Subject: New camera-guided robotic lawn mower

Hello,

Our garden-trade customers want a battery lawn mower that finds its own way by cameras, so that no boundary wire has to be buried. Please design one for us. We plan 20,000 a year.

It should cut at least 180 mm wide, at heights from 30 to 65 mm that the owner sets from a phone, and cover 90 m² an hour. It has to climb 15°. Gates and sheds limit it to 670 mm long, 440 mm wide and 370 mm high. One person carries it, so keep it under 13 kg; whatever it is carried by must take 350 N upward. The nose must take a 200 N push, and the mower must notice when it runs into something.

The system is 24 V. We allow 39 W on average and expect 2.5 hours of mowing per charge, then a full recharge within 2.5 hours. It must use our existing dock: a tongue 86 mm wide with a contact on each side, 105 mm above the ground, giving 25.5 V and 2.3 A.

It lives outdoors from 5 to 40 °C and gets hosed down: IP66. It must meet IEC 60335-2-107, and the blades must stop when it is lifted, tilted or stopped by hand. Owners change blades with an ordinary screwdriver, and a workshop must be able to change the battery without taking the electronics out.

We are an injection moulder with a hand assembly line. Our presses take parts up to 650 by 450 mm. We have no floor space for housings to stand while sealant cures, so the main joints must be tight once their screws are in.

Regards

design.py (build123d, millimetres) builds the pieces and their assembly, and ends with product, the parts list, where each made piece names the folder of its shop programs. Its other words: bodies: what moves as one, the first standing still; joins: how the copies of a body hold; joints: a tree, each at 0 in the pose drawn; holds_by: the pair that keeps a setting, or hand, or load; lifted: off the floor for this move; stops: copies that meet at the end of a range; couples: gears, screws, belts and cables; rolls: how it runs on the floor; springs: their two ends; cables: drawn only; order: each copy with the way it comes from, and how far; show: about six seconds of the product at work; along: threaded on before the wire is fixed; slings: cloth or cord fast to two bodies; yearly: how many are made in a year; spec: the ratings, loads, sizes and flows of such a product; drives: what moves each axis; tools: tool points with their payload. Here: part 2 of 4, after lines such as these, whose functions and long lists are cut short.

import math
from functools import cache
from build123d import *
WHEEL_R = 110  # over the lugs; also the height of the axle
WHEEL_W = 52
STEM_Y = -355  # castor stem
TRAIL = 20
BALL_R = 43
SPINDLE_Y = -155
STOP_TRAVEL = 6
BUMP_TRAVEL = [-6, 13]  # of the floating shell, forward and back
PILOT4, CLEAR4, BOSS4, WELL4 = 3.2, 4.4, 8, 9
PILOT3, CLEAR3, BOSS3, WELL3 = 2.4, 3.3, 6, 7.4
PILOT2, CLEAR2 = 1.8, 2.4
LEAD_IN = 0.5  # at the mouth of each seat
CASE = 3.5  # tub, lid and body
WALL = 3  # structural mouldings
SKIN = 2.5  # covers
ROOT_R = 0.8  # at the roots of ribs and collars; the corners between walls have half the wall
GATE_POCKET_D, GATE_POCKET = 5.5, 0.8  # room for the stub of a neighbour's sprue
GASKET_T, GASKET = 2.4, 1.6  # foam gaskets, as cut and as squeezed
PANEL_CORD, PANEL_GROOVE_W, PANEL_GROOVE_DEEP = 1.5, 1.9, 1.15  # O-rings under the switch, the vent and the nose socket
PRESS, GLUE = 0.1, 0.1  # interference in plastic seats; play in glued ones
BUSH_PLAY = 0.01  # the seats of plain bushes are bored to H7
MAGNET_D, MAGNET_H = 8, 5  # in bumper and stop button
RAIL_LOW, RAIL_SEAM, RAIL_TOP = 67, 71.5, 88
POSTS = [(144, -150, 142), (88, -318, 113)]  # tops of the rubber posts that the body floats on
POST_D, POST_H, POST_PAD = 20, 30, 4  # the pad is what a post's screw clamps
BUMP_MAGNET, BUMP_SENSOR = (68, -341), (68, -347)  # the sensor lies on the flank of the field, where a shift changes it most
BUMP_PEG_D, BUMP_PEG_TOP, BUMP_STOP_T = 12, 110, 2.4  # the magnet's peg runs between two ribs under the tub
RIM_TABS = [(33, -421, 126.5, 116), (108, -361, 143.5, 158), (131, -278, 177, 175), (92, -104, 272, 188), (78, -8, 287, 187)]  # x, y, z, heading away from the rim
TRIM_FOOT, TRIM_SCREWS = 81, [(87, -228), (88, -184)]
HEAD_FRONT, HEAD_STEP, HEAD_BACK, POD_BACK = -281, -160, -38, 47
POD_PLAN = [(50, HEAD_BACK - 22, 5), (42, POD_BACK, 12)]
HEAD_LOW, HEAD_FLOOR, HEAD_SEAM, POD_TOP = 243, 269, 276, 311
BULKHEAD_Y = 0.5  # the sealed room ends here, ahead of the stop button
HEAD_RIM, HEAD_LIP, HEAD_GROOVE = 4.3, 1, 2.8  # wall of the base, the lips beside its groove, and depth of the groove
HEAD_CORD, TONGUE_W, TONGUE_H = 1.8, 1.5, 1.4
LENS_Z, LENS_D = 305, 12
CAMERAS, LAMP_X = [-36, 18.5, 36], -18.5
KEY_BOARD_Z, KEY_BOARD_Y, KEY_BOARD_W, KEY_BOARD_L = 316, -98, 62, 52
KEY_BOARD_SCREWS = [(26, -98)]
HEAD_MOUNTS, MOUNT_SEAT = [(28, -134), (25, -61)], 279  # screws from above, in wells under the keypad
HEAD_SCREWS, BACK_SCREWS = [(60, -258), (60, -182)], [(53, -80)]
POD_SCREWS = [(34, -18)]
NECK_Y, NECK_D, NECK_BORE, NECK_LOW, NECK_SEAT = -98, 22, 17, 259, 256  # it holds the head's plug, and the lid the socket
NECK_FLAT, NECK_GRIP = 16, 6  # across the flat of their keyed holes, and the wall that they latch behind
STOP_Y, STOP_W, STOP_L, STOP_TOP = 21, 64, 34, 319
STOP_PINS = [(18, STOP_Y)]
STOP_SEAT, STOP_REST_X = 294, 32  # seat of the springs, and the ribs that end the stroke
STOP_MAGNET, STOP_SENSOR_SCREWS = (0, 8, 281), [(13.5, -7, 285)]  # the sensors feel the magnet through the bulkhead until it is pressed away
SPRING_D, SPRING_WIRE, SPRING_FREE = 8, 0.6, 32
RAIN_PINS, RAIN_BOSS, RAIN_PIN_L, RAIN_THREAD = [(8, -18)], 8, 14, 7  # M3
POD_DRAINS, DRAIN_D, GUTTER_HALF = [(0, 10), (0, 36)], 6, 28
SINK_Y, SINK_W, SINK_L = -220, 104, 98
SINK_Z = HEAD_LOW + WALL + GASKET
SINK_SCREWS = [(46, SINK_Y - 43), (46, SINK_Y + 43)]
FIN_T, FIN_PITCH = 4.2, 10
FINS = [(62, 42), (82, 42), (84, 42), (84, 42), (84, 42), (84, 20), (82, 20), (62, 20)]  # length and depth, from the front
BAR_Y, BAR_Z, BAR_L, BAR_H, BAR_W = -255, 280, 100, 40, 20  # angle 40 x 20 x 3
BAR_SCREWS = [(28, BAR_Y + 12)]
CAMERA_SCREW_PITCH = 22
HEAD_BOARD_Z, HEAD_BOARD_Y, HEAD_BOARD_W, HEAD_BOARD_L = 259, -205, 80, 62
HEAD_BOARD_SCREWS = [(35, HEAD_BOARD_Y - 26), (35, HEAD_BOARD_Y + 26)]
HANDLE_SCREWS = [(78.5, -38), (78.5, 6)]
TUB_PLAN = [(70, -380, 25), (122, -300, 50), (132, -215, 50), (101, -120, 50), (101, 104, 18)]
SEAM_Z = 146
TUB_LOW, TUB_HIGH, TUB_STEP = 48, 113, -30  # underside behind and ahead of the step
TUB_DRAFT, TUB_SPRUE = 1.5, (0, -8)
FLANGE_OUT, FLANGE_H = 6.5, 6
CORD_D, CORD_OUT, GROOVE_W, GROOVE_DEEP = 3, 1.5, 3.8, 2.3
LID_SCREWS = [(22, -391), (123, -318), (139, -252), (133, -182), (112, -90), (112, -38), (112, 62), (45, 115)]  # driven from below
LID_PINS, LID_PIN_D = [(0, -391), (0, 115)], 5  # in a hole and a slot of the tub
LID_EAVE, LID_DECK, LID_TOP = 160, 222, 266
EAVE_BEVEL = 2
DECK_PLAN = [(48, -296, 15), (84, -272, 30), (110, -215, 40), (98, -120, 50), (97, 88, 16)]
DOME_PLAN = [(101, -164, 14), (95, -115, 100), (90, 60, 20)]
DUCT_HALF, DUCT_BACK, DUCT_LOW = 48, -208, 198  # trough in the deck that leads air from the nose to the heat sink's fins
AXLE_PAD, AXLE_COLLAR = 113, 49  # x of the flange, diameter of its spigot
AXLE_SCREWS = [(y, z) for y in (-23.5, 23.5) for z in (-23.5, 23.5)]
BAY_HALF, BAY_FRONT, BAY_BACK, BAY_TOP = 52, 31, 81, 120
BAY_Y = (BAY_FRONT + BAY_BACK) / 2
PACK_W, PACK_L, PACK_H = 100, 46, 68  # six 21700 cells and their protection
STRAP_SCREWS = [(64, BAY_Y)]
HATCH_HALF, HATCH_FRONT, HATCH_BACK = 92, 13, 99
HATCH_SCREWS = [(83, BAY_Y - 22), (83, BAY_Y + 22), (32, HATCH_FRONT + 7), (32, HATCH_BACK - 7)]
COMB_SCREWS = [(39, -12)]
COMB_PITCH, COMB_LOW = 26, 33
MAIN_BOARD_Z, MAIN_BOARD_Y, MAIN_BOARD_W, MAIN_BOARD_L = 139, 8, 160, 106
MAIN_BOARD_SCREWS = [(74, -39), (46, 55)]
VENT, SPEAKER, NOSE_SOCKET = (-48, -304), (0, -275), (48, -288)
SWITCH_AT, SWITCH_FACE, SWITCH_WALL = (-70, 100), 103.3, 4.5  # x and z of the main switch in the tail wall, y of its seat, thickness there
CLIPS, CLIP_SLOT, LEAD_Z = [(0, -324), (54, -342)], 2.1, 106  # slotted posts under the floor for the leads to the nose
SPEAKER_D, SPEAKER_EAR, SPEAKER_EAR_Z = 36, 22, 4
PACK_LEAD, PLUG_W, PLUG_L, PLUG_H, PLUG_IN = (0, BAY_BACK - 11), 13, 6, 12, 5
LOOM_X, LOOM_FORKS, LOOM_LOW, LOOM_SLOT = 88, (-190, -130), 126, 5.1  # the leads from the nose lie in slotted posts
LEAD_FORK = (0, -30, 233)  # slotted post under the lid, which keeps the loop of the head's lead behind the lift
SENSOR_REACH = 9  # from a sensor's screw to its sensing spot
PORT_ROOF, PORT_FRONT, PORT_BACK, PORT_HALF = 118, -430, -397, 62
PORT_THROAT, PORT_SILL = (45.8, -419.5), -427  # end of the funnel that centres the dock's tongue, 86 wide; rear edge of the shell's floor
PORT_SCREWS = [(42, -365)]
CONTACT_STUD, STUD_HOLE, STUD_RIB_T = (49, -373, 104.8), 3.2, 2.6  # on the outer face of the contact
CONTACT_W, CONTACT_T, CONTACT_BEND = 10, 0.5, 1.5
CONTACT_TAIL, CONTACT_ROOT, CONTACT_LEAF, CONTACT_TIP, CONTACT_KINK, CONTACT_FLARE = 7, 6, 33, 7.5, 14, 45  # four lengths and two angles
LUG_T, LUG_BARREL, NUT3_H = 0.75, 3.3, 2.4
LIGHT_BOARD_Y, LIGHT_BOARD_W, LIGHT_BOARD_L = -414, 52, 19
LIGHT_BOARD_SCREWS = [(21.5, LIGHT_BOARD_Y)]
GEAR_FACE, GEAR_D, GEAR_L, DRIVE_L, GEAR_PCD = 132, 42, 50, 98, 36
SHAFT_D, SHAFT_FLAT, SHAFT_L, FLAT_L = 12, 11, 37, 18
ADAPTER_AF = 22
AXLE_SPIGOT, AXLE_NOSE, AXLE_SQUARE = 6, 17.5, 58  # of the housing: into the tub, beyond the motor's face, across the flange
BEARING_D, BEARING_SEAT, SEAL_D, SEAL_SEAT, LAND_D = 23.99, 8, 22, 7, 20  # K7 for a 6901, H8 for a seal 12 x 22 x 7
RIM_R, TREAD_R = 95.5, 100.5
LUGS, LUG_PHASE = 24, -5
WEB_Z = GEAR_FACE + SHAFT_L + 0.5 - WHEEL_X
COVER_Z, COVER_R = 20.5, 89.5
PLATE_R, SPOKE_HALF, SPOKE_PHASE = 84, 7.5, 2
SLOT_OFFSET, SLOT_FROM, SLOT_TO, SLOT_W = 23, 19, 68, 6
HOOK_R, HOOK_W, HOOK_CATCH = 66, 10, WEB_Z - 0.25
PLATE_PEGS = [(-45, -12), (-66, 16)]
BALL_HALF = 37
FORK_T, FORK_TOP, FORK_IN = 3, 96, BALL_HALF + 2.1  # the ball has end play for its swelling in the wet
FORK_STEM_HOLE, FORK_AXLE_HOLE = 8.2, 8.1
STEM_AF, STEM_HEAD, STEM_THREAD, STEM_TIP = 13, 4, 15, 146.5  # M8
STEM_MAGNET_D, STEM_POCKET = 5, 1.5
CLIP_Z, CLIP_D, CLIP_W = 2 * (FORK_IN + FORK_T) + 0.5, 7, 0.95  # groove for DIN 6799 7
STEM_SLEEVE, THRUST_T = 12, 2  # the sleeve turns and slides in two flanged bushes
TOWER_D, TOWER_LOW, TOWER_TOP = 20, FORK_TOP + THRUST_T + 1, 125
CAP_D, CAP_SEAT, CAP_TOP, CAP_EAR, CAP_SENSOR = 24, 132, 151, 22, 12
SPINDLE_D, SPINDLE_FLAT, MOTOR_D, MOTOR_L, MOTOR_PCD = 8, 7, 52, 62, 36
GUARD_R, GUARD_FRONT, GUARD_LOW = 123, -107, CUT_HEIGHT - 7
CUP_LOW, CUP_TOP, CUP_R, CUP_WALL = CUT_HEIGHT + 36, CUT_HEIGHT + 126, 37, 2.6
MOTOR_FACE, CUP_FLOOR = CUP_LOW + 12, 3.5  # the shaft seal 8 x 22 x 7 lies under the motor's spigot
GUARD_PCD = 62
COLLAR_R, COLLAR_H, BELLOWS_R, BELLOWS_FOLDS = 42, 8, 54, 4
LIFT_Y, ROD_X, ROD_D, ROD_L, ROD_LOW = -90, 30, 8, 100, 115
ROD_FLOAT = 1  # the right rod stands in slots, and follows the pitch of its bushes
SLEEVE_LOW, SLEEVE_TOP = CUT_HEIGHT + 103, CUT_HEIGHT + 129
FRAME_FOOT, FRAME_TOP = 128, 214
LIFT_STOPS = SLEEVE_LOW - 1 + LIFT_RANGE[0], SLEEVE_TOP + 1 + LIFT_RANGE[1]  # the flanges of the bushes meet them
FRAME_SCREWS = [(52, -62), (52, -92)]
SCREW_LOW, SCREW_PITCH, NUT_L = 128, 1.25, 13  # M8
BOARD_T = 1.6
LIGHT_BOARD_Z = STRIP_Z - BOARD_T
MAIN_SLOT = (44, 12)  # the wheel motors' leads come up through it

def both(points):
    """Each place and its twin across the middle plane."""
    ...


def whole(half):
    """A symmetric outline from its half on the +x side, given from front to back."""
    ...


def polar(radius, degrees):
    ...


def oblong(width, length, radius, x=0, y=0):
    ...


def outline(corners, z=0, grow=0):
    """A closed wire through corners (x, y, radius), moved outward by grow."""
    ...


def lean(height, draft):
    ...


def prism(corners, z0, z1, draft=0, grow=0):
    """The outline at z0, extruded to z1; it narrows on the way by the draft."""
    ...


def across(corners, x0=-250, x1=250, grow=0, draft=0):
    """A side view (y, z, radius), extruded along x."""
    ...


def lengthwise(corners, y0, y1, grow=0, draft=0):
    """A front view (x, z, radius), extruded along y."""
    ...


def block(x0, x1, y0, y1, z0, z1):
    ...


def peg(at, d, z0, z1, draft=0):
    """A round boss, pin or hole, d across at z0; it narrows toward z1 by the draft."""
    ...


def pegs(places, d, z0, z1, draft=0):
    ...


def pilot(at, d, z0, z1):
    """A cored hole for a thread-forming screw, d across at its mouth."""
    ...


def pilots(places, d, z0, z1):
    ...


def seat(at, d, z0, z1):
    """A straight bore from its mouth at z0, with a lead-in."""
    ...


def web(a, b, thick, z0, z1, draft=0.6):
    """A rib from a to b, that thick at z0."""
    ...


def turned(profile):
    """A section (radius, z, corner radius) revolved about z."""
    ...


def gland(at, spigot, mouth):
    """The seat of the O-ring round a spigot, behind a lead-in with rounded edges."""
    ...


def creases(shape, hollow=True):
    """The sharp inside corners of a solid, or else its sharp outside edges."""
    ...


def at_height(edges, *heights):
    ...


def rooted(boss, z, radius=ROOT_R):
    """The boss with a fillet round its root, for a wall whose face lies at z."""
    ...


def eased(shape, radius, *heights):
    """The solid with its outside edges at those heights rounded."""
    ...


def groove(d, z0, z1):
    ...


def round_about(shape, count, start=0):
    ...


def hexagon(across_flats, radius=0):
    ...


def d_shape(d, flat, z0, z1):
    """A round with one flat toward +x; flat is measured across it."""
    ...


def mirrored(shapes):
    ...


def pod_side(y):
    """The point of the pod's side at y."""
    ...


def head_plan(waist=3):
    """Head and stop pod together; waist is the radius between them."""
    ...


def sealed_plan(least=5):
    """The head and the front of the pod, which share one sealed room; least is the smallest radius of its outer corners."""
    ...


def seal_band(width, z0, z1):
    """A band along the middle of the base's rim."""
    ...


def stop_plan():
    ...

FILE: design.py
def make_stop_button():
    brim, under = POD_TOP - WALL, STOP_TOP - SKIN
    with BuildPart() as button:
        add(prism(stop_plan(), brim, STOP_TOP, 1.5))
        fillet(button.edges().group_by(Axis.Z)[-1], 4)
        add(prism(stop_plan(), brim - 2, brim, 0, 2))
        room = prism(stop_plan(), brim - 2, under, 1.5, -SKIN)
        add(room.fillet(1.5, room.edges().group_by(Axis.Z)[-1]), mode=Mode.SUBTRACT)
        add(pegs(both(STOP_PINS), 3.8, HEAD_FLOOR + WALL + STOP_TRAVEL, under, -0.6))  # guides
        leg, foot = MAGNET_D + 3.8, STOP_MAGNET[2]  # it carries the magnet beside the bulkhead
        add(peg(STOP_MAGNET, leg, under + 0.5, foot, 0.7) & prism(stop_plan(), brim - 1, STOP_TOP, 0, -1.5).fuse(prism(stop_plan(), foot, brim - 1, 0, 2)))
        add([seat(STOP_MAGNET, MAGNET_D + GLUE, foot, foot + MAGNET_H), peg(STOP_MAGNET, 7.2, foot + MAGNET_H, brim - 2, 0.7), peg(STOP_MAGNET, 6.6, brim - 2, under, 0.7) & room], mode=Mode.SUBTRACT)
    return button.part


# ---- Drive wheels

def hook_angles():
    return [SPOKE_PHASE + 180 + 120 * k for k in range(3)]


def make_wheel():
    half, top, hub_end = WHEEL_W / 2 - 1, WEB_Z + WALL, WEB_Z - FLAT_L + 1
    with BuildPart() as wheel:
        rim = [(RIM_R - 0.3, -half), (RIM_R, WEB_Z + 1.5), (RIM_R - 0.3, half - WALL), (RIM_R - 3.2, half - WALL), (RIM_R - 3.6, top, 1.5)]
        hub = [(14, top, 1), (13.7, COVER_Z - 0.5), (11.3, COVER_Z - 0.5), (11, top, 0.5), (3.3, top), (3.3, WEB_Z), (RIM_R - 3.6, WEB_Z, 1.5), (RIM_R - 3, -half)]
        add(turned(rim + hub))
        add(prism(hexagon(ADAPTER_AF + 7, 4), WEB_Z, hub_end, 1))
        add(round_about(web((13, 0), (RIM_R - 2, 0), 2.2, WEB_Z, hub_end + 2, 0.5), 12, SPOKE_PHASE + 15))
        add(round_about(web((12.5, 0), (RIM_R - 2, 0), 2.2, top, COVER_Z, 0.5), 12, SPOKE_PHASE + 15))
        add(prism(hexagon(ADAPTER_AF + 0.15, 0.5), WEB_Z, hub_end - 1, -0.25), mode=Mode.SUBTRACT)
        add([Rot(0, 0, a) * prism(oblong(6, HOOK_W + 1, 0, HOOK_R - 3), WEB_Z, top) for a in hook_angles()], mode=Mode.SUBTRACT)
    return wheel.part


def make_tread():
    half, parting = WHEEL_W / 2, WEB_Z + 1.5
    lug = [(TREAD_R - 2, -4), (WHEEL_R, -1.5, 0.8), (WHEEL_R, 1.5, 0.8), (TREAD_R - 2, 4)]
    with BuildPart() as tread:
        inside = [(COVER_R + 0.5, half - 1), (COVER_R + 0.6, half - 1 - WALL), (RIM_R - 0.3, half - 1 - WALL), (RIM_R, parting), (RIM_R - 0.3, 1 - half)]
        add(turned([*inside, (TREAD_R - 0.5, 1 - half), (TREAD_R, parting), (TREAD_R - 0.5, half - 1)]))
        add(round_about(prism(lug, parting, half - 1, 0.5), LUGS, LUG_PHASE))
        add(round_about(prism(lug, parting, 1 - half, 0.5), LUGS, LUG_PHASE + 180 / LUGS))
    return tread.part


def hook_window(z):
    """The opening over a hook's barb, down to z; its sides lean 3 degrees for the mould."""
    return prism(oblong(3.1, HOOK_W + 2, 0, HOOK_R + 1.3), z, COVER_Z + SKIN, -3)


def make_wheel_cover():
    top = COVER_Z + SKIN
    hook = [(HOOK_R - 3.5, COVER_Z), (HOOK_R - 1.9, WEB_Z - 3.5), (HOOK_R - 0.6, WEB_Z - 3.5), (HOOK_R + 0.6, HOOK_CATCH - 0.4), (HOOK_R + 0.6, HOOK_CATCH), (HOOK_R - 0.2, HOOK_CATCH), (HOOK_R - 0.2, COVER_Z)]
    with BuildPart() as cover:
        add(peg((0, 0), 2 * COVER_R, COVER_Z, top))
        add([Rot(0, 0, a) * (lengthwise(hook, -HOOK_W, HOOK_W) & prism(oblong(20, HOOK_W, 0, HOOK_R), COVER_Z, WEB_Z - 4, 0.6)) for a in hook_angles()])
        add([Rot(0, 0, a) * hook_window(HOOK_CATCH) for a in hook_angles()], mode=Mode.SUBTRACT)
        add([hole for at in PLATE_PEGS for hole in round_about(peg(at, 3.1, COVER_Z, top), 3, SPOKE_PHASE)], mode=Mode.SUBTRACT)
    return cover.part


def make_wheel_plate():
    """One of three sectors; it lies about -x, between spokes at 120 and 240 degrees."""
    low, top = COVER_Z + SKIN, WHEEL_W / 2
    tip = SPOKE_HALF / math.sin(math.radians(60))
    slot = oblong(SLOT_TO - SLOT_FROM, SLOT_W, 1.5, (SLOT_FROM + SLOT_TO) / 2, SLOT_OFFSET)
    with BuildPart() as plate:
        with BuildSketch(Plane.XY.offset(low)) as sector:
            Polygon((-tip, 0), (-tip - 100, 100 * math.sqrt(3)), (-tip - 100, -100 * math.sqrt(3)), align=None)
            Circle(PLATE_R, mode=Mode.INTERSECT)
            fillet(sector.vertices(), 3)
        extrude(amount=top - low)
        chamfer(plate.edges().group_by(Axis.Z)[-1], 1.2)
        add(Rot(0, 0, 120) * prism(slot, low, top).fuse(prism(slot, low + 1, top, -58)), mode=Mode.SUBTRACT)
        add(pegs(PLATE_PEGS, 3, low, COVER_Z + 0.2))
    return plate.part


# ---- Castor

def make_castor_half():
    """Half of the ball, with its axle along z. Its three tongues centre it in the other half."""
    edge = lambda r, z: math.sqrt(r * r - z * z)
    inner, cheek, bore = BALL_R - WALL, BALL_HALF - WALL, (10 - 0.02) / 2
    with BuildPart() as half:
        with BuildSketch(Plane.XZ):
            with BuildLine():
                RadiusArc((BALL_R, 0), (edge(BALL_R, BALL_HALF), BALL_HALF), -BALL_R)
                Polyline((edge(BALL_R, BALL_HALF), BALL_HALF), (bore + LEAD_IN, BALL_HALF), (bore, BALL_HALF - LEAD_IN), (bore, BALL_HALF - 10), (4.4, BALL_HALF - 10), (4.7, 0), (7.2, 0), (7.8, cheek), (edge(inner, cheek), cheek))
                RadiusArc((edge(inner, cheek), cheek), (inner, 0), inner)
                Line((inner, 0), (BALL_R, 0))
            make_face()
        revolve(axis=Axis.Z)
        ball = Solid.make_sphere(BALL_R - 1.5) & block(-50, 50, -50, 50, 0, cheek + 1)
        add(round_about(web((6.5, 0), (BALL_R, 0), 1.3, 0, BALL_HALF, -0.6) & ball, 6, 30))
        tongue = turned([(inner - 1.7, -2.5), (inner - 0.5, -2.5), (inner - 0.1, 0), (inner + 1, 0), (inner - 2.1, 14)]) & prism([(0, 0), polar(60, -15), polar(60, 15)], -3, 15, -1)
        add(round_about(tongue, 3))
    return half.part


def guard_plan():
    return whole([(GUARD_R, GUARD_FRONT, 14), (GUARD_R, GUARD_R, GUARD_R - 3)])


def make_disc_guard():
    top, plan = CUP_LOW, guard_plan()
    with BuildPart() as guard:
        add(prism(plan, GUARD_LOW, top, 6))
        fillet(guard.edges().group_by(Axis.Z)[-1], 8)
        add(prism(plan, GUARD_LOW, GUARD_LOW + SKIN, 0, 1.5))
        room = prism(plan, GUARD_LOW, top - WALL, 6, -WALL)
        add(room.fillet(5, room.edges().group_by(Axis.Z)[-1]), mode=Mode.SUBTRACT)
        add(guard_openings(), mode=Mode.SUBTRACT)
        add([peg((0, 0), 48, top - WALL, top), *pegs([polar(GUARD_PCD / 2, 90 * k) for k in range(4)], CLEAR4, top - WALL, top)], mode=Mode.SUBTRACT)
    return guard.part


def guard_openings(grow=0):
    """The skirt is open ahead, where the grass comes in, and behind, where the clippings leave."""
    front = across([(GUARD_FRONT + 13, GUARD_LOW - 8), (GUARD_FRONT + 10, GUARD_LOW + 4, 6), (GUARD_FRONT + 2, GUARD_LOW + 26, 3), (GUARD_FRONT - 20, GUARD_LOW + 26), (GUARD_FRONT - 20, GUARD_LOW - 8)], grow=grow)
    return [front, lengthwise(whole([(80, GUARD_LOW - 8), (64, GUARD_LOW + 22, 10)]), 60, GUARD_R + 20, grow)]


# ---- Inside the head

def head_tray(inset, plan=None, side=None):
    """The head's base, or a room inside it: deep in front, shallow behind. side: its wall, if that differs from the floor."""
    step = across([(HEAD_STEP - 6.5, HEAD_LOW - 5), (HEAD_STEP - 5.8, HEAD_FLOOR, WALL / 2), (80, HEAD_FLOOR), (80, HEAD_LOW - 5)], grow=inset)
    return prism(plan or head_plan(), HEAD_SEAM, HEAD_LOW + inset, 1, -(side or inset)) - step


def sink_opening():
    return oblong(SINK_W - 14, SINK_L - 14, 17, 0, SINK_Y)


def neck_hole(z, way):
    return Pos(0, NECK_Y) * d_shape(NECK_BORE, NECK_FLAT, z, z + way * NECK_GRIP)


def make_head_base():
    floor, deep, neck = HEAD_FLOOR + WALL, HEAD_LOW + WALL, (0, NECK_Y)
    screws, sensors, sensor_z = both(HEAD_SCREWS + BACK_SCREWS + POD_SCREWS), both(STOP_SENSOR_SCREWS), STOP_SENSOR_SCREWS[0][2]
    drained = whole([(*pod_side(BULKHEAD_Y - WALL), 5), POD_PLAN[1]])
    with BuildPart() as base:
        add(head_tray(0))
        edges = creases(base.part, hollow=False)
        fillet(edges - at_height(edges, HEAD_SEAM), SKIN)
        add([head_tray(WALL, sealed_plan(HEAD_RIM + 2), HEAD_RIM), head_tray(WALL, drained)], mode=Mode.SUBTRACT)
        fillet(creases(base.part), WALL / 2)
        add(seal_band(HEAD_RIM - 2 * HEAD_LIP, HEAD_SEAM - HEAD_GROOVE, HEAD_SEAM), mode=Mode.SUBTRACT)
        add(pegs(both(HEAD_SCREWS), WELL4 + 4, HEAD_SEAM, deep, -0.5) + pegs(both(BACK_SCREWS + POD_SCREWS), WELL4 + 4, HEAD_SEAM, floor, -0.5))
        add(pegs(both(HEAD_MOUNTS), BOSS4 + 1.5, floor, MOUNT_SEAT, 1) + pegs(both(STOP_PINS), 9, floor, STOP_SEAT, 0.5))
        add(mirrored([web((STOP_REST_X, STOP_Y - 5), (STOP_REST_X, STOP_Y + 5), 2.4, floor, POD_TOP - WALL - 2 - STOP_TRAVEL)]))
        add(pegs(sensors, BOSS3 - 0.5, floor, sensor_z, 0.5) + [web(at, (at[0], BULKHEAD_Y - HEAD_RIM + 0.5), 4, floor, HEAD_SEAM - 0.5) for at in sensors])
        add([peg(neck, NECK_D, HEAD_FLOOR, NECK_LOW + 2.5), peg(neck, NECK_D, NECK_LOW + 2.5, NECK_LOW, 15)])  # its lead-in spares the O-ring
        add(pegs(both(SINK_SCREWS), BOSS3, HEAD_LOW, HEAD_LOW - 7, 1) + pegs(both(SINK_SCREWS), 5.4, deep, SINK_Z))
        add(pegs(screws, WELL4 - 0.4, HEAD_SEAM - WALL, HEAD_LOW - 1, -0.5) + pegs(screws, CLEAR4, HEAD_SEAM - WALL, HEAD_SEAM), mode=Mode.SUBTRACT)
        add(pegs(both(HEAD_MOUNTS), CLEAR4 - 0.2, HEAD_FLOOR, MOUNT_SEAT, -0.6) + pegs(POD_DRAINS, DRAIN_D, HEAD_FLOOR, floor), mode=Mode.SUBTRACT)
        add(peg((0, STOP_Y), GATE_POCKET_D, HEAD_FLOOR, HEAD_FLOOR + GATE_POCKET, 10), mode=Mode.SUBTRACT)  # over the lid's sprue
        add(pegs(both(STOP_PINS), 4.1, HEAD_FLOOR, STOP_SEAT, -0.5) + pilots(both(SINK_SCREWS), PILOT3, SINK_Z, HEAD_LOW - 5), mode=Mode.SUBTRACT)  # the guides are open below
        add([*pilots(sensors, PILOT2, sensor_z, floor), neck_hole(NECK_LOW, 1), peg(neck, NECK_BORE + 1.2, NECK_LOW + NECK_GRIP, floor, -1), prism(sink_opening(), HEAD_LOW, deep)], mode=Mode.SUBTRACT)
    return base.part


def make_sink_gasket():
    with BuildPart() as gasket:
        with BuildSketch():
            RectangleRounded(SINK_W, SINK_L, 6)
            add(Pos(0, -SINK_Y) * Face(outline(sink_opening())), mode=Mode.SUBTRACT)
            with Locations([(x, y - SINK_Y) for x, y in both(SINK_SCREWS)]):
                Circle(5.5 / 2, mode=Mode.SUBTRACT)
        extrude(amount=GASKET_T)
    return gasket.part


def make_heat_sink():
    """Its fins reach down into the lid's duct and are open to both sides; coated black, the head sheds its 8 W at about 25 K."""
    top, first = SINK_Z + WALL, SINK_Y - FIN_PITCH * (len(FINS) - 1) / 2
    with BuildPart() as sink:
        add(prism(oblong(SINK_W, SINK_L, 6, 0, SINK_Y), SINK_Z, top, 3))
        add([prism(oblong(length, FIN_T, 2, 0, first + k * FIN_PITCH), SINK_Z, SINK_Z - deep, 1.7) for k, (length, deep) in enumerate(FINS)])
        add(pegs(both(BAR_SCREWS), 9, top, BAR_Z, 1.8) + pegs(both(HEAD_BOARD_SCREWS), 7.2, top, HEAD_BOARD_Z, 3))
        add(pegs(both(SINK_SCREWS), CLEAR3, SINK_Z, top, -3), mode=Mode.SUBTRACT)
        with Locations([(*at, BAR_Z) for at in both(BAR_SCREWS)], [(*at, HEAD_BOARD_Z) for at in both(HEAD_BOARD_SCREWS)]):
            Hole(3 / 2, 7)  # M3
    return sink.part


def camera_screws():
    """x and z of the screws that hold the cameras and the lamp."""
    return [(x, LENS_Z + side * CAMERA_SCREW_PITCH / 2) for x in (*CAMERAS, LAMP_X) for side in (1, -1)]


def make_camera_bar():
    with BuildPart() as bar:
        with BuildSketch(Plane.YZ):
            Polygon((0, 0), (BAR_W, 0), (BAR_W, WALL), (WALL, WALL), (WALL, BAR_H), (0, BAR_H), align=None)
        extrude(amount=BAR_L / 2, both=True)
        with Locations([(x, y - BAR_Y, WALL) for x, y in both(BAR_SCREWS)]):
            Hole(3.4 / 2)
        with Locations(Plane.XZ):
            with Locations([(x, z - BAR_Z) for x, z in camera_screws()]):
                Hole(2 / 2, WALL)  # M2
    return bar.part


def rain_pin_section(thread_r=1.5):
    """The M3 thread at its end takes the lug and its nut."""
    tip, run_out = -RAIN_PIN_L, RAIN_THREAD - RAIN_PIN_L
    return [(0, tip), (1.1, tip), (thread_r, tip + thread_r - 1.1), (thread_r, run_out), (1.5, run_out + 0.3), (1.5, 0), (2.5, 0), (2.5, 1.4, 0.6), (0, 1.4)]


def make_rain_pin():
    with BuildPart() as pin:
        add(turned(rain_pin_section()))
    return pin.part


def make_stop_spring():
    with BuildPart() as spring:
        with BuildSketch():
            Circle(SPRING_D / 2)
            Circle(SPRING_D / 2 - SPRING_WIRE, mode=Mode.SUBTRACT)
        extrude(amount=STOP_TOP - SKIN - STOP_SEAT)
    return spring.part


def bare_board(width, length, screws, middle, slot=None):
    with BuildPart() as board:
        with BuildSketch():
            RectangleRounded(width, length, 2)
            with Locations([(x, y - middle) for x, y in both(screws)]):
                Circle(3.2 / 2, mode=Mode.SUBTRACT)
            if slot:
                with Locations((0, -middle)):
                    SlotOverall(*slot, mode=Mode.SUBTRACT)
        extrude(amount=BOARD_T)
    return board.part


def make_main_board():
    return bare_board(MAIN_BOARD_W, MAIN_BOARD_L, MAIN_BOARD_SCREWS, MAIN_BOARD_Y, MAIN_SLOT)


def make_head_board():
    return bare_board(HEAD_BOARD_W, HEAD_BOARD_L, HEAD_BOARD_SCREWS, HEAD_BOARD_Y)


def make_key_board():
    return bare_board(KEY_BOARD_W, KEY_BOARD_L, KEY_BOARD_SCREWS, KEY_BOARD_Y)


def make_light_board():
    return bare_board(LIGHT_BOARD_W, LIGHT_BOARD_L, LIGHT_BOARD_SCREWS, LIGHT_BOARD_Y)


# ---- Chassis

def tub_body(inset):
    """The tub, or the room inside it: deep behind the step, shallow over the cutter."""
    tunnel = across([(TUB_STEP + 0.2, TUB_LOW - 8), (TUB_STEP - 1.7, TUB_HIGH, 2), (-420, TUB_HIGH), (-420, TUB_LOW - 8)], grow=inset)
    return prism(whole(TUB_PLAN), SEAM_Z, TUB_LOW + inset, TUB_DRAFT, -inset) - tunnel


def on_tub_wall(at, grow=-1):
    """The nearest point of the tub's outline."""
    point = outline(whole(TUB_PLAN), 0, grow).closest_points(Vertex(at[0], at[1], 0))[0]
    return point.X, point.Y


def ears(z1, draft=0):
    return [shape for at in both(LID_SCREWS) + LID_PINS for shape in (web(on_tub_wall(at, 4), at, BOSS4, SEAM_Z, z1, draft), peg(at, BOSS4 + 1, SEAM_Z, z1, draft))]


def bay(grow):
    return prism(oblong(2 * BAY_HALF, BAY_BACK - BAY_FRONT, 3, 0, BAY_Y), TUB_LOW, BAY_TOP + grow, 1, grow)


def on_axle(shapes):
    """Shapes drawn along z, laid along both ends of the axle."""
    return [Pos(0, 0, WHEEL_R) * Rot(0, angle, 0) * shape for shape in shapes for angle in (90, -90)]


def axle_bore():
    return peg((0, 0), AXLE_COLLAR + 0.3, AXLE_PAD, TUB_PLAN[-1][0] - 8, 0.6)


def bump_screws():
    return both([(BUMP_SENSOR[0] - SENSOR_REACH, BUMP_SENSOR[1])])


def speaker_screws():
    return both([(SPEAKER_EAR, SPEAKER[1])])


def bearing_seats():
    """The tub's bored seats, for the castor's two bushes and a 625: place, diameter, mouth and shoulder."""
    stem, d = (0, STEM_Y), STEM_SLEEVE + 2 + BUSH_PLAY
    return [(stem, d, TOWER_LOW, TOWER_LOW + 8.5), (stem, d, TOWER_TOP, TOWER_TOP - 8.5), ((0, LIFT_Y), 16 - PRESS, SCREW_LOW + 5, SCREW_LOW)]


def rod_sockets(fit, mouth, end):
    """A round socket for the left rod and a slot for the right one."""
    d = ROD_D + 0.08
    slot = oblong(d + ROD_FLOAT, d, d / 2 - 0.05, -ROD_X, LIFT_Y)
    return [seat((ROD_X, LIFT_Y), ROD_D + fit, mouth, end), prism(slot, mouth, end), prism(slot, mouth, mouth + math.copysign(LEAD_IN, end - mouth), 45, LEAD_IN)]


def at_switch(shape):
    """A shape drawn along z, laid into the tail wall from the switch's seat."""
    return Pos(SWITCH_AT[0], SWITCH_FACE, SWITCH_AT[1]) * Rot(90, 0, 0) * shape


def switch_hole():
    return at_switch(peg((0, 0), 16.2, 0, SWITCH_WALL).fuse(peg((0, 0), 16 + 2 * PANEL_GROOVE_W, 0, PANEL_GROOVE_DEEP)))


def cap_screws():
    return both([(CAP_EAR, STEM_Y)])


def panel_parts():
    """Vent and nose socket: place, thread, the face that the head lies on, and the way into the floor."""
    return [(VENT, 12, TUB_HIGH, 1), (NOSE_SOCKET, 16, TUB_HIGH + CASE, -1)]

def make_tub():
    floor, deep, wall_x = TUB_HIGH + CASE, TUB_LOW + CASE, TUB_PLAN[-1][0] - 2.4
    stem, spindle, lead = (0, STEM_Y), (0, SPINDLE_Y), (0, LIFT_Y)
    wing, rods, ear = both(POSTS[:1]), both([(ROD_X, LIFT_Y)]), floor + GASKET + SPEAKER_EAR_Z
    underside = both(HATCH_SCREWS + STRAP_SCREWS + COMB_SCREWS)
    board_feet = both([(x, y, floor if y < TUB_STEP else BAY_TOP + CASE) for x, y in MAIN_BOARD_SCREWS])
    with BuildPart() as tub:
        add([tub_body(0), prism(whole(TUB_PLAN), SEAM_Z, SEAM_Z - FLANGE_H, 1, FLANGE_OUT)])
        fillet(at_height(creases(tub.part), SEAM_Z - FLANGE_H), ROOT_R)
        add(tub_body(CASE), mode=Mode.SUBTRACT)
        add(eased(bay(CASE), CASE, BAY_TOP + CASE))  # battery bay
        fillet(creases(tub.part), CASE / 2)
        # collars of the axles, the cutter opening, the lead screw and the speaker, and the castor's tower
        add(on_axle([peg((0, 0), AXLE_COLLAR + 7, AXLE_PAD, wall_x, -0.7)]))
        add([peg(spindle, 2 * COLLAR_R, floor, floor + COLLAR_H), peg(lead, 21, floor, SCREW_LOW + 5, 0.5), peg(SPEAKER, SPEAKER_D + 4, floor, floor + 4, 1)])
        add([peg(stem, TOWER_D, floor, TOWER_TOP, 0.5), peg(stem, TOWER_D + 1, TUB_HIGH, TOWER_LOW, 0.5), peg(stem, CAP_D + 7, floor, CAP_SEAT, 0.5) - peg(stem, CAP_D + 0.3, CAP_SEAT, floor, 0.5)])
        add(pegs(rods, ROD_D + 5.5, floor, LIFT_STOPS[0], 1))
        fillet(creases(tub.part), ROOT_R)
        # screw ears round the rim, and wings for the rear posts
        add(ears(SEAM_Z - FLANGE_H, 1))
        add([web(on_tub_wall(at, 4), at, POST_D + 3, SEAM_Z, at[2], 1) for at in wing] + pegs(wing, POST_D + 4, SEAM_Z, wing[0][2], 1))
        add(pegs(both(POSTS[1:]), 14, floor, TUB_HIGH + POST_PAD))
        add([web(on_tub_wall(at, -2), on_tub_wall(at, 20), 2.4, at[2], TUB_HIGH + 12, 1) for at in wing])
        # bosses and ribs round the castor's tower and the axle collars
        add(pegs(cap_screws(), BOSS3 + 0.5, floor, CAP_SEAT, 0.5))
        add([Pos(stem) * rib for rib in round_about(web((TOWER_D / 2 - 1, 0), (TOWER_D, 0), 2.2, TUB_HIGH, TOWER_LOW + 4), 4, 45)])
        add([web((0, STEM_Y - 14), (0, TUB_PLAN[0][1] + 2.5), 2.2, floor, floor + 12), *mirrored([web((14, STEM_Y), (83, STEM_Y), 2.2, floor, floor + 12)])])
        add(on_axle([*pegs(AXLE_SCREWS, BOSS4 - 0.4, AXLE_PAD, wall_x, -0.7), *[web((x * 0.8, y * 0.8), (x, y), 3, AXLE_PAD, wall_x, -0.7) for x, y in AXLE_SCREWS]]))
        # seats of the main switch, the shell's stops, and the clips under the floor
        (x, z), inside = SWITCH_AT, SWITCH_FACE - SWITCH_WALL
        add([at_switch(peg((0, 0), 24, 0, 2)), block(x - 11.5, x + 11.5, inside, inside + 2, z - 24, z + 11.5)])
        x, y = BUMP_MAGNET
        stops = [y + travel + math.copysign((BUMP_PEG_D + BUMP_STOP_T) / 2, travel) for travel in BUMP_TRAVEL]
        add(mirrored([web((x - 6, at), (x + 6, at), BUMP_STOP_T, TUB_HIGH, BUMP_PEG_TOP - 4) for at in stops]))
        clip = web((0, -4), (0, 4), 2.4, TUB_HIGH, LEAD_Z - 7) - prism(oblong(6, CLIP_SLOT, 0), LEAD_Z + 1, LEAD_Z - 7, -0.6)
        add([Pos(at) * Rot(0, 0, turn) * clip for at, turn in zip(CLIPS, (0, 90))])
        # bosses and ribs
        add(pegs(underside, BOSS4, deep, TUB_LOW + 15, 1) + pegs(both(PORT_SCREWS), BOSS4, floor, TUB_HIGH + 14, 1) + pegs(both(FRAME_SCREWS), BOSS4, floor, FRAME_FOOT, 1))
        add(pegs(bump_screws(), BOSS3, floor, floor + 4, 1) + pegs(speaker_screws(), BOSS3 + 1, floor, ear, 1))
        add(mirrored([web((LOOM_X - 7, y), (LOOM_X + 7, y), 2.4, floor, LOOM_LOW + 15) - prism(oblong(LOOM_SLOT, 6, 0, LOOM_X, y), LOOM_LOW, SEAM_Z, -0.6) for y in LOOM_FORKS]))
        add([peg(at, BOSS3, MAIN_BOARD_Z, at[2], -0.6) for at in board_feet])
        across_floor = [web((-x, y), (x, y), 2.2, floor, floor + 8) for x, y in ((40, -334), (126, -244), (126, -214))]
        add(across_floor + [web((x, -334), (x, end), 2.2, floor, floor + 8) for x, end in ((-30, -214), (0, STEM_Y + 14), (30, -214))])
        add([web((-97, y), (97, y), 2.4, deep, deep + 22) for y in (-20, 4)] + [web((x, TUB_STEP + 2), (x, BAY_FRONT - 2), 2.4, deep, deep + 22) for x in (-60, -20, 20, 60)])
        # openings and holes
        add([eased(bay(0), CASE / 2, BAY_TOP), peg(PACK_LEAD, 16, BAY_TOP - 1, BAY_TOP + CASE), peg(spindle, 2 * COLLAR_R - 6, TUB_HIGH, floor + COLLAR_H, -0.5)], mode=Mode.SUBTRACT)
        add(prism(whole(TUB_PLAN), SEAM_Z - GROOVE_DEEP, SEAM_Z, 0, CORD_OUT + GROOVE_W / 2) - prism(whole(TUB_PLAN), SEAM_Z - GROOVE_DEEP, SEAM_Z, 0, CORD_OUT - GROOVE_W / 2), mode=Mode.SUBTRACT)
        add(on_axle([axle_bore(), gland((0, 0), AXLE_COLLAR, AXLE_PAD), *pilots(AXLE_SCREWS, PILOT4, AXLE_PAD, wall_x + 1)]), mode=Mode.SUBTRACT)
        add([*(seat(*size) for size in bearing_seats()), peg(stem, STEM_SLEEVE + 1, TOWER_LOW, TOWER_TOP, -0.5), gland(stem, CAP_D, CAP_SEAT)], mode=Mode.SUBTRACT)
        add([*pilots(cap_screws(), PILOT3, CAP_SEAT, floor), switch_hole()], mode=Mode.SUBTRACT)
        add([prism(oblong(LID_PIN_D + 0.2, LID_PIN_D + play, LID_PIN_D / 2, *at), SEAM_Z - FLANGE_H, SEAM_Z, -0.6) for at, play in zip(LID_PINS, (0.2, 1.2))], mode=Mode.SUBTRACT)
        add([peg(lead, 13.5, SCREW_LOW, floor, 0.6), *rod_sockets(-0.07, LIFT_STOPS[0], ROD_LOW)], mode=Mode.SUBTRACT)
        add(pilots(underside, PILOT4, TUB_LOW, TUB_LOW + 13) + pilots(both(PORT_SCREWS), PILOT4, TUB_HIGH, TUB_HIGH + 12) + pilots(both(FRAME_SCREWS), PILOT4, FRAME_FOOT, floor), mode=Mode.SUBTRACT)
        add(pegs(both(LID_SCREWS), CLEAR4, SEAM_Z - FLANGE_H, SEAM_Z, -0.6) + [pilot(at, PILOT3, MAIN_BOARD_Z, at[2]) for at in board_feet], mode=Mode.SUBTRACT)
        add(pilots(bump_screws(), PILOT2, floor + 4, floor - 2) + pilots(speaker_screws(), PILOT2, ear, ear - 6.5), mode=Mode.SUBTRACT)
        add([peg(at, 6.6, at[2], at[2] + POST_PAD) for at in both(POSTS)], mode=Mode.SUBTRACT)
        for at, d, face, way in panel_parts():
            add([peg(at, d + 0.2, TUB_HIGH, floor), peg(at, d + 2 * PANEL_GROOVE_W, face, face + way * PANEL_GROOVE_DEEP)], mode=Mode.SUBTRACT)
        grille = [(SPEAKER[0] + x, SPEAKER[1] + y) for r, count in ((0, 1), (6, 6), (12, 12)) for x, y in (polar(r, 360 * k / count) for k in range(count))]
        add([seat(SPEAKER, SPEAKER_D + 0.3, floor + 4, floor), *pegs(grille, 3, TUB_HIGH, floor)], mode=Mode.SUBTRACT)
    return tub.part


def duct(grow):
    """It falls toward the nose, so that it drains."""
    fall = across([(DUCT_BACK + 20, DUCT_LOW + 1), (DUCT_BACK + 20, LID_TOP), (-420, LID_TOP), (-420, DUCT_LOW - 10)], grow=grow)
    trough = (prism(oblong(2 * DUCT_HALF, 200, 6, 0, DUCT_BACK - 100), DUCT_LOW - 14, LID_DECK + 1, -2, grow) & fall).solid()
    edges = creases(trough, hollow=False)
    return trough.fillet(CASE / 2 + grow, edges - at_height(edges, LID_DECK + 1))


def lid_body(inset):
    """The lid, or the room inside it. The corner between its wall and its slope is broken by a bevel."""
    eave, share = LID_EAVE - inset / 3, EAVE_BEVEL / (LID_DECK - LID_EAVE)
    on_slope = [tuple(a + share * (b - a) for a, b in zip(*corners)) for corners in zip(TUB_PLAN, DECK_PLAN)]
    rings = [outline(whole(TUB_PLAN), SEAM_Z, -inset), outline(whole(TUB_PLAN), eave - 1.5 * EAVE_BEVEL, -inset - 0.4),
             outline(whole(on_slope), eave + EAVE_BEVEL, -inset - 0.5), outline(whole(DECK_PLAN), LID_DECK - inset, -0.7 * inset)]
    dome = prism(whole(DOME_PLAN), LID_DECK - inset, LID_TOP - inset, 3, -inset)
    return Solid.make_loft(rings, ruled=True).fuse(dome.fillet(5 - inset, dome.edges().group_by(Axis.Z)[-1])) - duct(inset)


def make_lid():
    ceiling, screws, mounts, neck, rim = LID_TOP - CASE, both(HANDLE_SCREWS), both(HEAD_MOUNTS), (0, NECK_Y), both(LID_SCREWS)
    with BuildPart() as lid:
        add([lid_body(0), prism(whole(TUB_PLAN), SEAM_Z, SEAM_Z + CASE, 0, FLANGE_OUT)])
        add(lid_body(CASE), mode=Mode.SUBTRACT)
        fillet([edge for edge in creases(lid.part) if abs((edge @ 0.5).Z - LID_EAVE) > 3 * EAVE_BEVEL], CASE / 2)
        add(ears(SEAM_Z + CASE))
        add(pegs(rim, BOSS4, SEAM_Z + CASE, SEAM_Z + 14, 1) + [web(on_tub_wall(at, -2), at, 2.2, SEAM_Z + CASE, SEAM_Z + 12) for at in rim])
        add([rooted(boss, ceiling) for boss in pegs(screws + mounts, BOSS4, ceiling, LID_TOP - 18, 1) + [peg(neck, NECK_D + 7, ceiling, NECK_SEAT - WALL, 1)]])
        add(rooted(peg(neck, NECK_BORE + 5, NECK_SEAT - WALL, NECK_SEAT - NECK_GRIP, 1), NECK_SEAT - WALL))
        add(pegs([*mounts, (0, STOP_Y)], BOSS4 + 0.3, LID_TOP, HEAD_FLOOR - 0.1, 5))  # four locate the hood, and one bears the pod under the stop button
        add(pegs(LID_PINS, LID_PIN_D, SEAM_Z, SEAM_Z - FLANGE_H, 0.5) + pegs(LID_PINS, LID_PIN_D - 0.1, SEAM_Z - FLANGE_H, SEAM_Z - FLANGE_H - 3, 20))
        x, y, z = LEAD_FORK
        add(web((x - 8, y), (x + 8, y), 2.2, ceiling, z - 8) - prism(oblong(LOOM_SLOT, 6, 0, x, y), z + LOOM_SLOT / 2, z - 8, -0.6))
        add([web((-84, y), (84, y), 2, ceiling, ceiling - 6) for y in (HEAD_MOUNTS[0][1], HANDLE_SCREWS[0][1], HANDLE_SCREWS[1][1])])
        deck = LID_DECK - CASE
        add(mirrored([web((DUCT_HALF + WALL, y), (x, y), 2.2, deck, deck - 9) for x, y in ((80, -268), (98, -240), (104, -214))]))
        add(pegs(both(TRIM_SCREWS), BOSS3, deck, deck - 7, 1))
        add(pilots(both(TRIM_SCREWS), PILOT3, LID_DECK, deck - 5), mode=Mode.SUBTRACT)
        add(pilots(screws, PILOT4, LID_TOP, LID_TOP - 16) + pilots(rim, PILOT4, SEAM_Z, SEAM_Z + 12) + pilots(mounts, PILOT4, HEAD_FLOOR, LID_TOP - 16), mode=Mode.SUBTRACT)
        add([peg(neck, NECK_D + 0.3, NECK_SEAT, LID_TOP), gland(neck, NECK_D, LID_TOP), neck_hole(NECK_SEAT, -1)], mode=Mode.SUBTRACT)
    return lid.part


def cord(path, d):
    with BuildPart() as seal:
        with BuildSketch(Plane(path @ 0, z_dir=path % 0)):
            Circle(d / 2)
        sweep(path=path)
    return seal.part


def make_lid_seal():
    return cord(outline(whole(TUB_PLAN), 0, CORD_OUT), CORD_D)


def make_head_seal():
    return cord(outline(sealed_plan(), 0, -HEAD_RIM / 2), HEAD_CORD)


def hatch_plan():
    return oblong(2 * HATCH_HALF, HATCH_BACK - HATCH_FRONT, 12, 0, BAY_Y)


def hatch_dish():
    return oblong(2 * STRAP_SCREWS[0][0] + 15, BAY_BACK - BAY_FRONT + 7, 4, 0, BAY_Y)


def make_hatch():
    top = TUB_LOW - GASKET
    with BuildPart() as hatch:
        add([prism(hatch_plan(), top, top - WALL), prism(hatch_dish(), top - WALL, top - 7, 8, 2.5), *pegs(both(HATCH_SCREWS), 7, top, TUB_LOW)])
        add([prism(hatch_dish(), top, top - 4, 8), *pegs(both(HATCH_SCREWS), CLEAR4, top - WALL, TUB_LOW)], mode=Mode.SUBTRACT)
    return hatch.part


def make_hatch_gasket():
    with BuildPart() as gasket:
        add(prism(hatch_plan(), 0, GASKET_T))
        add([prism(hatch_dish(), 0, GASKET_T), *pegs(both(HATCH_SCREWS), 7.4, 0, GASKET_T)], mode=Mode.SUBTRACT)
    return gasket.part


def make_speaker_gasket():
    with BuildPart() as gasket:
        with BuildSketch():
            Circle(SPEAKER_D / 2)
            Circle(SPEAKER_D / 2 - 3.5, mode=Mode.SUBTRACT)
        extrude(amount=GASKET_T)
    return gasket.part


def make_pack_strap():
    with BuildPart() as strap:
        with BuildSketch():
            RectangleRounded(2 * STRAP_SCREWS[0][0] + 12, 20, 3)
            with Locations([(x, 0) for x, _ in both(STRAP_SCREWS)]):
                Circle(CLEAR4 / 2, mode=Mode.SUBTRACT)
        extrude(amount=1.5)
    return strap.part


def make_pack_pad():
    with BuildPart() as pad:
        with BuildSketch():
            RectangleRounded(PACK_W - 10, 18, 2)
        extrude(amount=6)
    return pad.part


def make_rear_guard():
    under, front, back = TUB_LOW - WALL, TUB_STEP + 1, HATCH_FRONT - 2
    with BuildPart() as guard:
        add(prism(oblong(2 * HATCH_HALF, back - front, 4, 0, (front + back) / 2), TUB_LOW, under))
        for k in range(-3, 4):
            add(Solid.make_loft([outline(oblong(2.6, back - front - 2, 1, k * COMB_PITCH, (front + back) / 2), under), outline(oblong(2, back - front - 12, 0.8, k * COMB_PITCH, (front + back) / 2 + 4), COMB_LOW)], ruled=True))
        fillet(creases(guard.part), ROOT_R)
        add(pegs(both(COMB_SCREWS), CLEAR4, under, TUB_LOW), mode=Mode.SUBTRACT)
        add(peg(TUB_SPRUE, 2 * GATE_POCKET_D, TUB_LOW, TUB_LOW - GATE_POCKET, 10), mode=Mode.SUBTRACT)  # under the tub's sprue
    return guard.part


def port_roof(down=0):
    """Side view of the roof and its arms."""
    return [(PORT_FRONT - 9, PORT_ROOF - down), (PORT_BACK - down / 3, PORT_ROOF - down), (PORT_BACK + 14 - down / 3, TUB_HIGH - down), (PORT_SCREWS[0][1] + 17, TUB_HIGH - down)]


def stud_faces():
    """x of the contact's outer face, of the lug's, and of both faces of the rib that carries their stud."""
    x, _, z = CONTACT_STUD
    rib = x + LUG_T + NUT3_H
    return x, x + LUG_T, rib, rib + STUD_RIB_T - 2 * lean(PORT_ROOF - WALL - z, 0.6)


def stud_holes():
    return [Pos(0, *CONTACT_STUD[1:]) * Rot(0, angle, 0) * peg((0, 0), STUD_HOLE, CONTACT_STUD[0], PORT_HALF) for angle in (90, -90)]


def make_charge_port(drilled=True):
    (x, y), rib = PORT_SCREWS[0], sum(stud_faces()[2:]) / 2
    under, low, back, side = PORT_ROOF - WALL, RAIL_TOP + 1.5, PORT_BACK - 1.8, PORT_HALF - 1.6
    plan = whole([(PORT_HALF, PORT_FRONT, 2), (PORT_HALF, PORT_BACK, 2), (rib + 3.5, PORT_BACK), (rib + 3, y + 7, 5), (x - 8, y + 7, 5), (x - 9, PORT_BACK)])
    tabs, lamps, clear = both(RIM_TABS[:1]), both(LIGHT_BOARD_SCREWS), FORK_TOP + 2
    with BuildPart() as port:
        add(prism(plan, 100, 130) & across([*port_roof(), *reversed(port_roof(WALL))]))
        add(mirrored([web((rib, back), (rib, CONTACT_STUD[1] + 4), STUD_RIB_T, under, clear) & across([*port_roof(1), (y, 90), (PORT_FRONT, 90)])]))
        fillet([edge for edge in creases(port.part) if edge.center().Z < under + 0.1 and abs((edge % 0.5).Z) < 0.6], ROOT_R)
        walls = [web((9 - x, back), (x - 9, back), 2.6, under, clear)]  # the dock's tongue ends here
        walls += mirrored([web((side - 4, PORT_FRONT + 1.5), PORT_THROAT, 2.6, under, low), web((side - 5, PORT_FRONT + 1.6), (side + 1.3, PORT_FRONT + 1.6), 2.6, under, low),
                           web((side, PORT_FRONT + 1), (side, back), 2.6, under, low), web((rib - 1, back), (side + 1.2, back), 2.6, under, clear)])
        add(walls)
        add([rooted(wall, under) & prism(plan, under - ROOT_R, under) for wall in walls])
        add(pegs(lamps, BOSS3 + 0.3, PORT_ROOF, LIGHT_BOARD_Z, 1) + pegs(tabs, BOSS3 + 0.8, PORT_ROOF, tabs[0][2], 1))
        add(pilots(lamps, PILOT3, LIGHT_BOARD_Z, PORT_ROOF - 1) + pegs(tabs, CLEAR3, under, tabs[0][2], -1) + pegs(both(PORT_SCREWS), CLEAR4, TUB_HIGH - WALL, TUB_HIGH), mode=Mode.SUBTRACT)
        if drilled:
            add(stud_holes(), mode=Mode.SUBTRACT)
    return port.part


def make_contact():
    """A leaf spring with its stud at the origin. It leans in to a crown, which the dock's tongue presses 2 aside with 2 N, and its tip flares out behind the funnel."""
    root = Vector(CONTACT_ROOT, CONTACT_T / 2)
    crown = root + Vector(polar(CONTACT_LEAF, CONTACT_KINK))
    with BuildPart() as contact:
        with BuildSketch(Plane.YZ):
            with BuildLine():
                FilletPolyline((-CONTACT_TAIL, CONTACT_T / 2), root, crown, crown + Vector(polar(CONTACT_TIP, -CONTACT_FLARE)), radius=CONTACT_BEND + CONTACT_T / 2)
            trace(line_width=CONTACT_T)
        extrude(amount=CONTACT_W / 2, both=True)
        with Locations((0, 0, CONTACT_T)):
            Hole(CLEAR3 / 2, CONTACT_T)
    return contact.part


# ---- Drive

def gear_screws():
    return [polar(GEAR_PCD / 2, 90 * k) for k in range(4)]


def axle_section(stock=0):
    """The housing's section; stock is what the casting carries on the seats."""
    face, r, draft = GEAR_FACE - AXLE_PAD, AXLE_COLLAR / 2, stock * 0.5
    nose, seal_r, bearing_r, land_r = face + AXLE_NOSE, SEAL_D / 2 - stock, BEARING_D / 2 - stock, LAND_D / 2 - stock
    spigot = [(r + stock - 0.2, -AXLE_SPIGOT), (r + stock, 0)] if stock else [(r - LEAD_IN, -AXLE_SPIGOT), (r, LEAD_IN - AXLE_SPIGOT), (r, 0)]
    outside = [(r + 1, 0), (r + 0.5, face + CASE, 2), (14.4, face + CASE, 0.6), (14, nose)]
    seal = [(seal_r + draft, nose)] if stock else [(seal_r + LEAD_IN, nose), (seal_r, nose - LEAD_IN)]
    bearing = [(bearing_r + draft, face - stock)] if stock else [(bearing_r, face + LEAD_IN), (bearing_r + LEAD_IN, face)]
    seats = [(seal_r, nose - SEAL_SEAT + stock), (land_r, nose - SEAL_SEAT + stock), (land_r - draft / 2, face + BEARING_SEAT - stock), (bearing_r, face + BEARING_SEAT - stock)]
    return [*spigot, *outside, *seal, *seats, *bearing, (GEAR_D / 2 + 0.3, face - stock), (GEAR_D / 2 + 1.2, -AXLE_SPIGOT)]


def axle_flange():
    return prism(oblong(AXLE_SQUARE, AXLE_SQUARE, 5.5), 0, CASE, 3) - peg((0, 0), AXLE_COLLAR - 2, 0, CASE)


def axle_holes():
    return [((*at, CASE), 4.5) for at in AXLE_SCREWS] + [((*at, GEAR_FACE - AXLE_PAD + CASE), 3.4) for at in gear_screws()]


def make_axle_housing():
    """z runs outward from the tub's collar."""
    with BuildPart() as housing:
        add([turned(axle_section()), axle_flange()])
        for at, d in axle_holes():
            with Locations(at):
                Hole(d / 2, CASE)
    return housing.part


def make_wheel_adapter():
    with BuildPart() as adapter:
        with BuildSketch():
            RegularPolygon(ADAPTER_AF / 2, 6, major_radius=False)
        extrude(amount=FLAT_L + 0.5)
        fillet(adapter.edges().filter_by(Axis.Z), 1)
        add(d_shape(SHAFT_D + 0.05, SHAFT_FLAT + 0.05, 0, FLAT_L + 0.5), mode=Mode.SUBTRACT)
    return adapter.part


# ---- Castor fork and pins

def fork_side():
    """Side view of an arm, about the stem."""
    return [(-16, FORK_TOP + 1), (-16, FORK_TOP - 9), (TRAIL - 9.5, BALL_R - 10, 8), (TRAIL + 11.5, BALL_R - 10, 10), (26, FORK_TOP - 9), (26, FORK_TOP + 1)]


def make_castor_fork():
    out, under = FORK_IN + FORK_T, FORK_TOP - FORK_T
    with BuildPart() as fork:
        add(lengthwise(whole([(out, 20), (out, FORK_TOP, 2 * FORK_T)]), -30, 40))
        add(lengthwise(whole([(FORK_IN, 10), (FORK_IN, under, FORK_T)]), -30, 40), mode=Mode.SUBTRACT)
        add(across(fork_side()), mode=Mode.INTERSECT)
        with Locations((0, 0, FORK_TOP)):
            Hole(FORK_STEM_HOLE / 2)
        with Locations(Plane.YZ):
            with Locations((TRAIL, BALL_R)):
                Cylinder(FORK_AXLE_HOLE / 2, 2 * out, mode=Mode.SUBTRACT)
    return fork.part


def stem_length():
    return STEM_TIP - FORK_TOP + FORK_T


def stem_section(thread_r=4):
    """The shank, from under the head: a knurl for the fork, the seat of the sleeve, and the thread, whose nut clamps sleeve and fork."""
    length, run_out = stem_length(), stem_length() - STEM_THREAD
    return [(0, 0), (4.13, 0), (4.13, FORK_T - 0.4), (3.98, FORK_T), (3.98, run_out), (thread_r, run_out + 0.4), (thread_r, length + 3.2 - thread_r), (3.2, length), (0, length)]


def make_castor_stem():
    with BuildPart() as stem:
        add(turned(stem_section()))
        with BuildSketch():
            RegularPolygon(STEM_AF / 2, 6, major_radius=False)
        extrude(amount=-STEM_HEAD)
        r, floor = (STEM_MAGNET_D + GLUE) / 2, stem_length() - STEM_POCKET
        add(turned([(0, floor - 0.6 * r), (r, floor), (r, stem_length()), (0, stem_length())]), mode=Mode.SUBTRACT)  # drilled, for the lift sensor's magnet
    return stem.part


def cap_room(grow=0):
    return peg((0, 0), CAP_D - 4.4 + 2 * grow, CAP_SEAT - 5, CAP_TOP - 2 + grow, 0.7)


def make_stem_cap():
    """It seals the castor's tower, and carries the lift sensor over the stem's magnet."""
    boss = (0, CAP_SENSOR)
    with BuildPart() as cap:
        with BuildSketch(Plane.XY.offset(CAP_SEAT)):
            Circle(CAP_D / 2 + 3.5)
            SlotOverall(2 * CAP_EAR + 10, 12)
            with Locations(both([(CAP_EAR, 0)])):
                Circle(CLEAR3 / 2, mode=Mode.SUBTRACT)
        extrude(amount=WALL)
        add([peg((0, 0), CAP_D, CAP_SEAT, CAP_SEAT - 3), peg((0, 0), CAP_D, CAP_SEAT - 3, CAP_SEAT - 5, 15)])
        add([peg((0, 0), CAP_D, CAP_SEAT + WALL, CAP_TOP, 1), peg(boss, BOSS3 - 0.5, CAP_SEAT + WALL, CAP_TOP, 1)])
        add([cap_room(), pilot(boss, PILOT2, CAP_TOP, CAP_SEAT + WALL + 2)], mode=Mode.SUBTRACT)
    return cap.part


def castor_axle_section():
    """The head lies under z = 0."""
    return [(0, -3), (6.5, -3, 1), (6.5, 0), (3.97, 0), (3.97, CLIP_Z + 3.2), (3.2, CLIP_Z + 4), (0, CLIP_Z + 4)]


def make_castor_axle():
    with BuildPart() as axle:
        add(turned(castor_axle_section()))
        add(groove(CLIP_D, CLIP_Z, CLIP_Z + CLIP_W), mode=Mode.SUBTRACT)
    return axle.part


# ---- Cutter

def guard_screws():
    return [polar(GUARD_PCD / 2, 90 * k) for k in range(4)]


def motor_screws():
    return [polar(MOTOR_PCD / 2, 45 + 90 * k) for k in range(4)]


def cup_room():
    return eased(peg((0, 0), 2 * (CUP_R - CUP_WALL), CUP_TOP, MOTOR_FACE, 0.6), CUP_WALL / 2, MOTOR_FACE)


def cup_skirt():
    """The room under the cup's floor, round the boss of the shaft seal; the motor's screws stand close to that boss."""
    floor, inner, outer = MOTOR_FACE - CUP_FLOOR, SEAL_D / 2 + 2.7, CUP_R - 3.6
    draft = lean(floor - CUP_LOW, 1)
    return turned([(inner - draft, CUP_LOW), (inner, floor, 0.4), (outer - draft, floor, CUP_WALL / 2), (outer, CUP_LOW)])


def bush_seats():
    """The bored seats of the guide bushes: place, diameter, mouth and shoulder."""
    return [(at, 10 + BUSH_PLAY, mouth, mouth + deep) for at in both([(ROD_X, LIFT_Y - SPINDLE_Y)]) for mouth, deep in ((SLEEVE_LOW, 9.5), (SLEEVE_TOP, -9.5))]
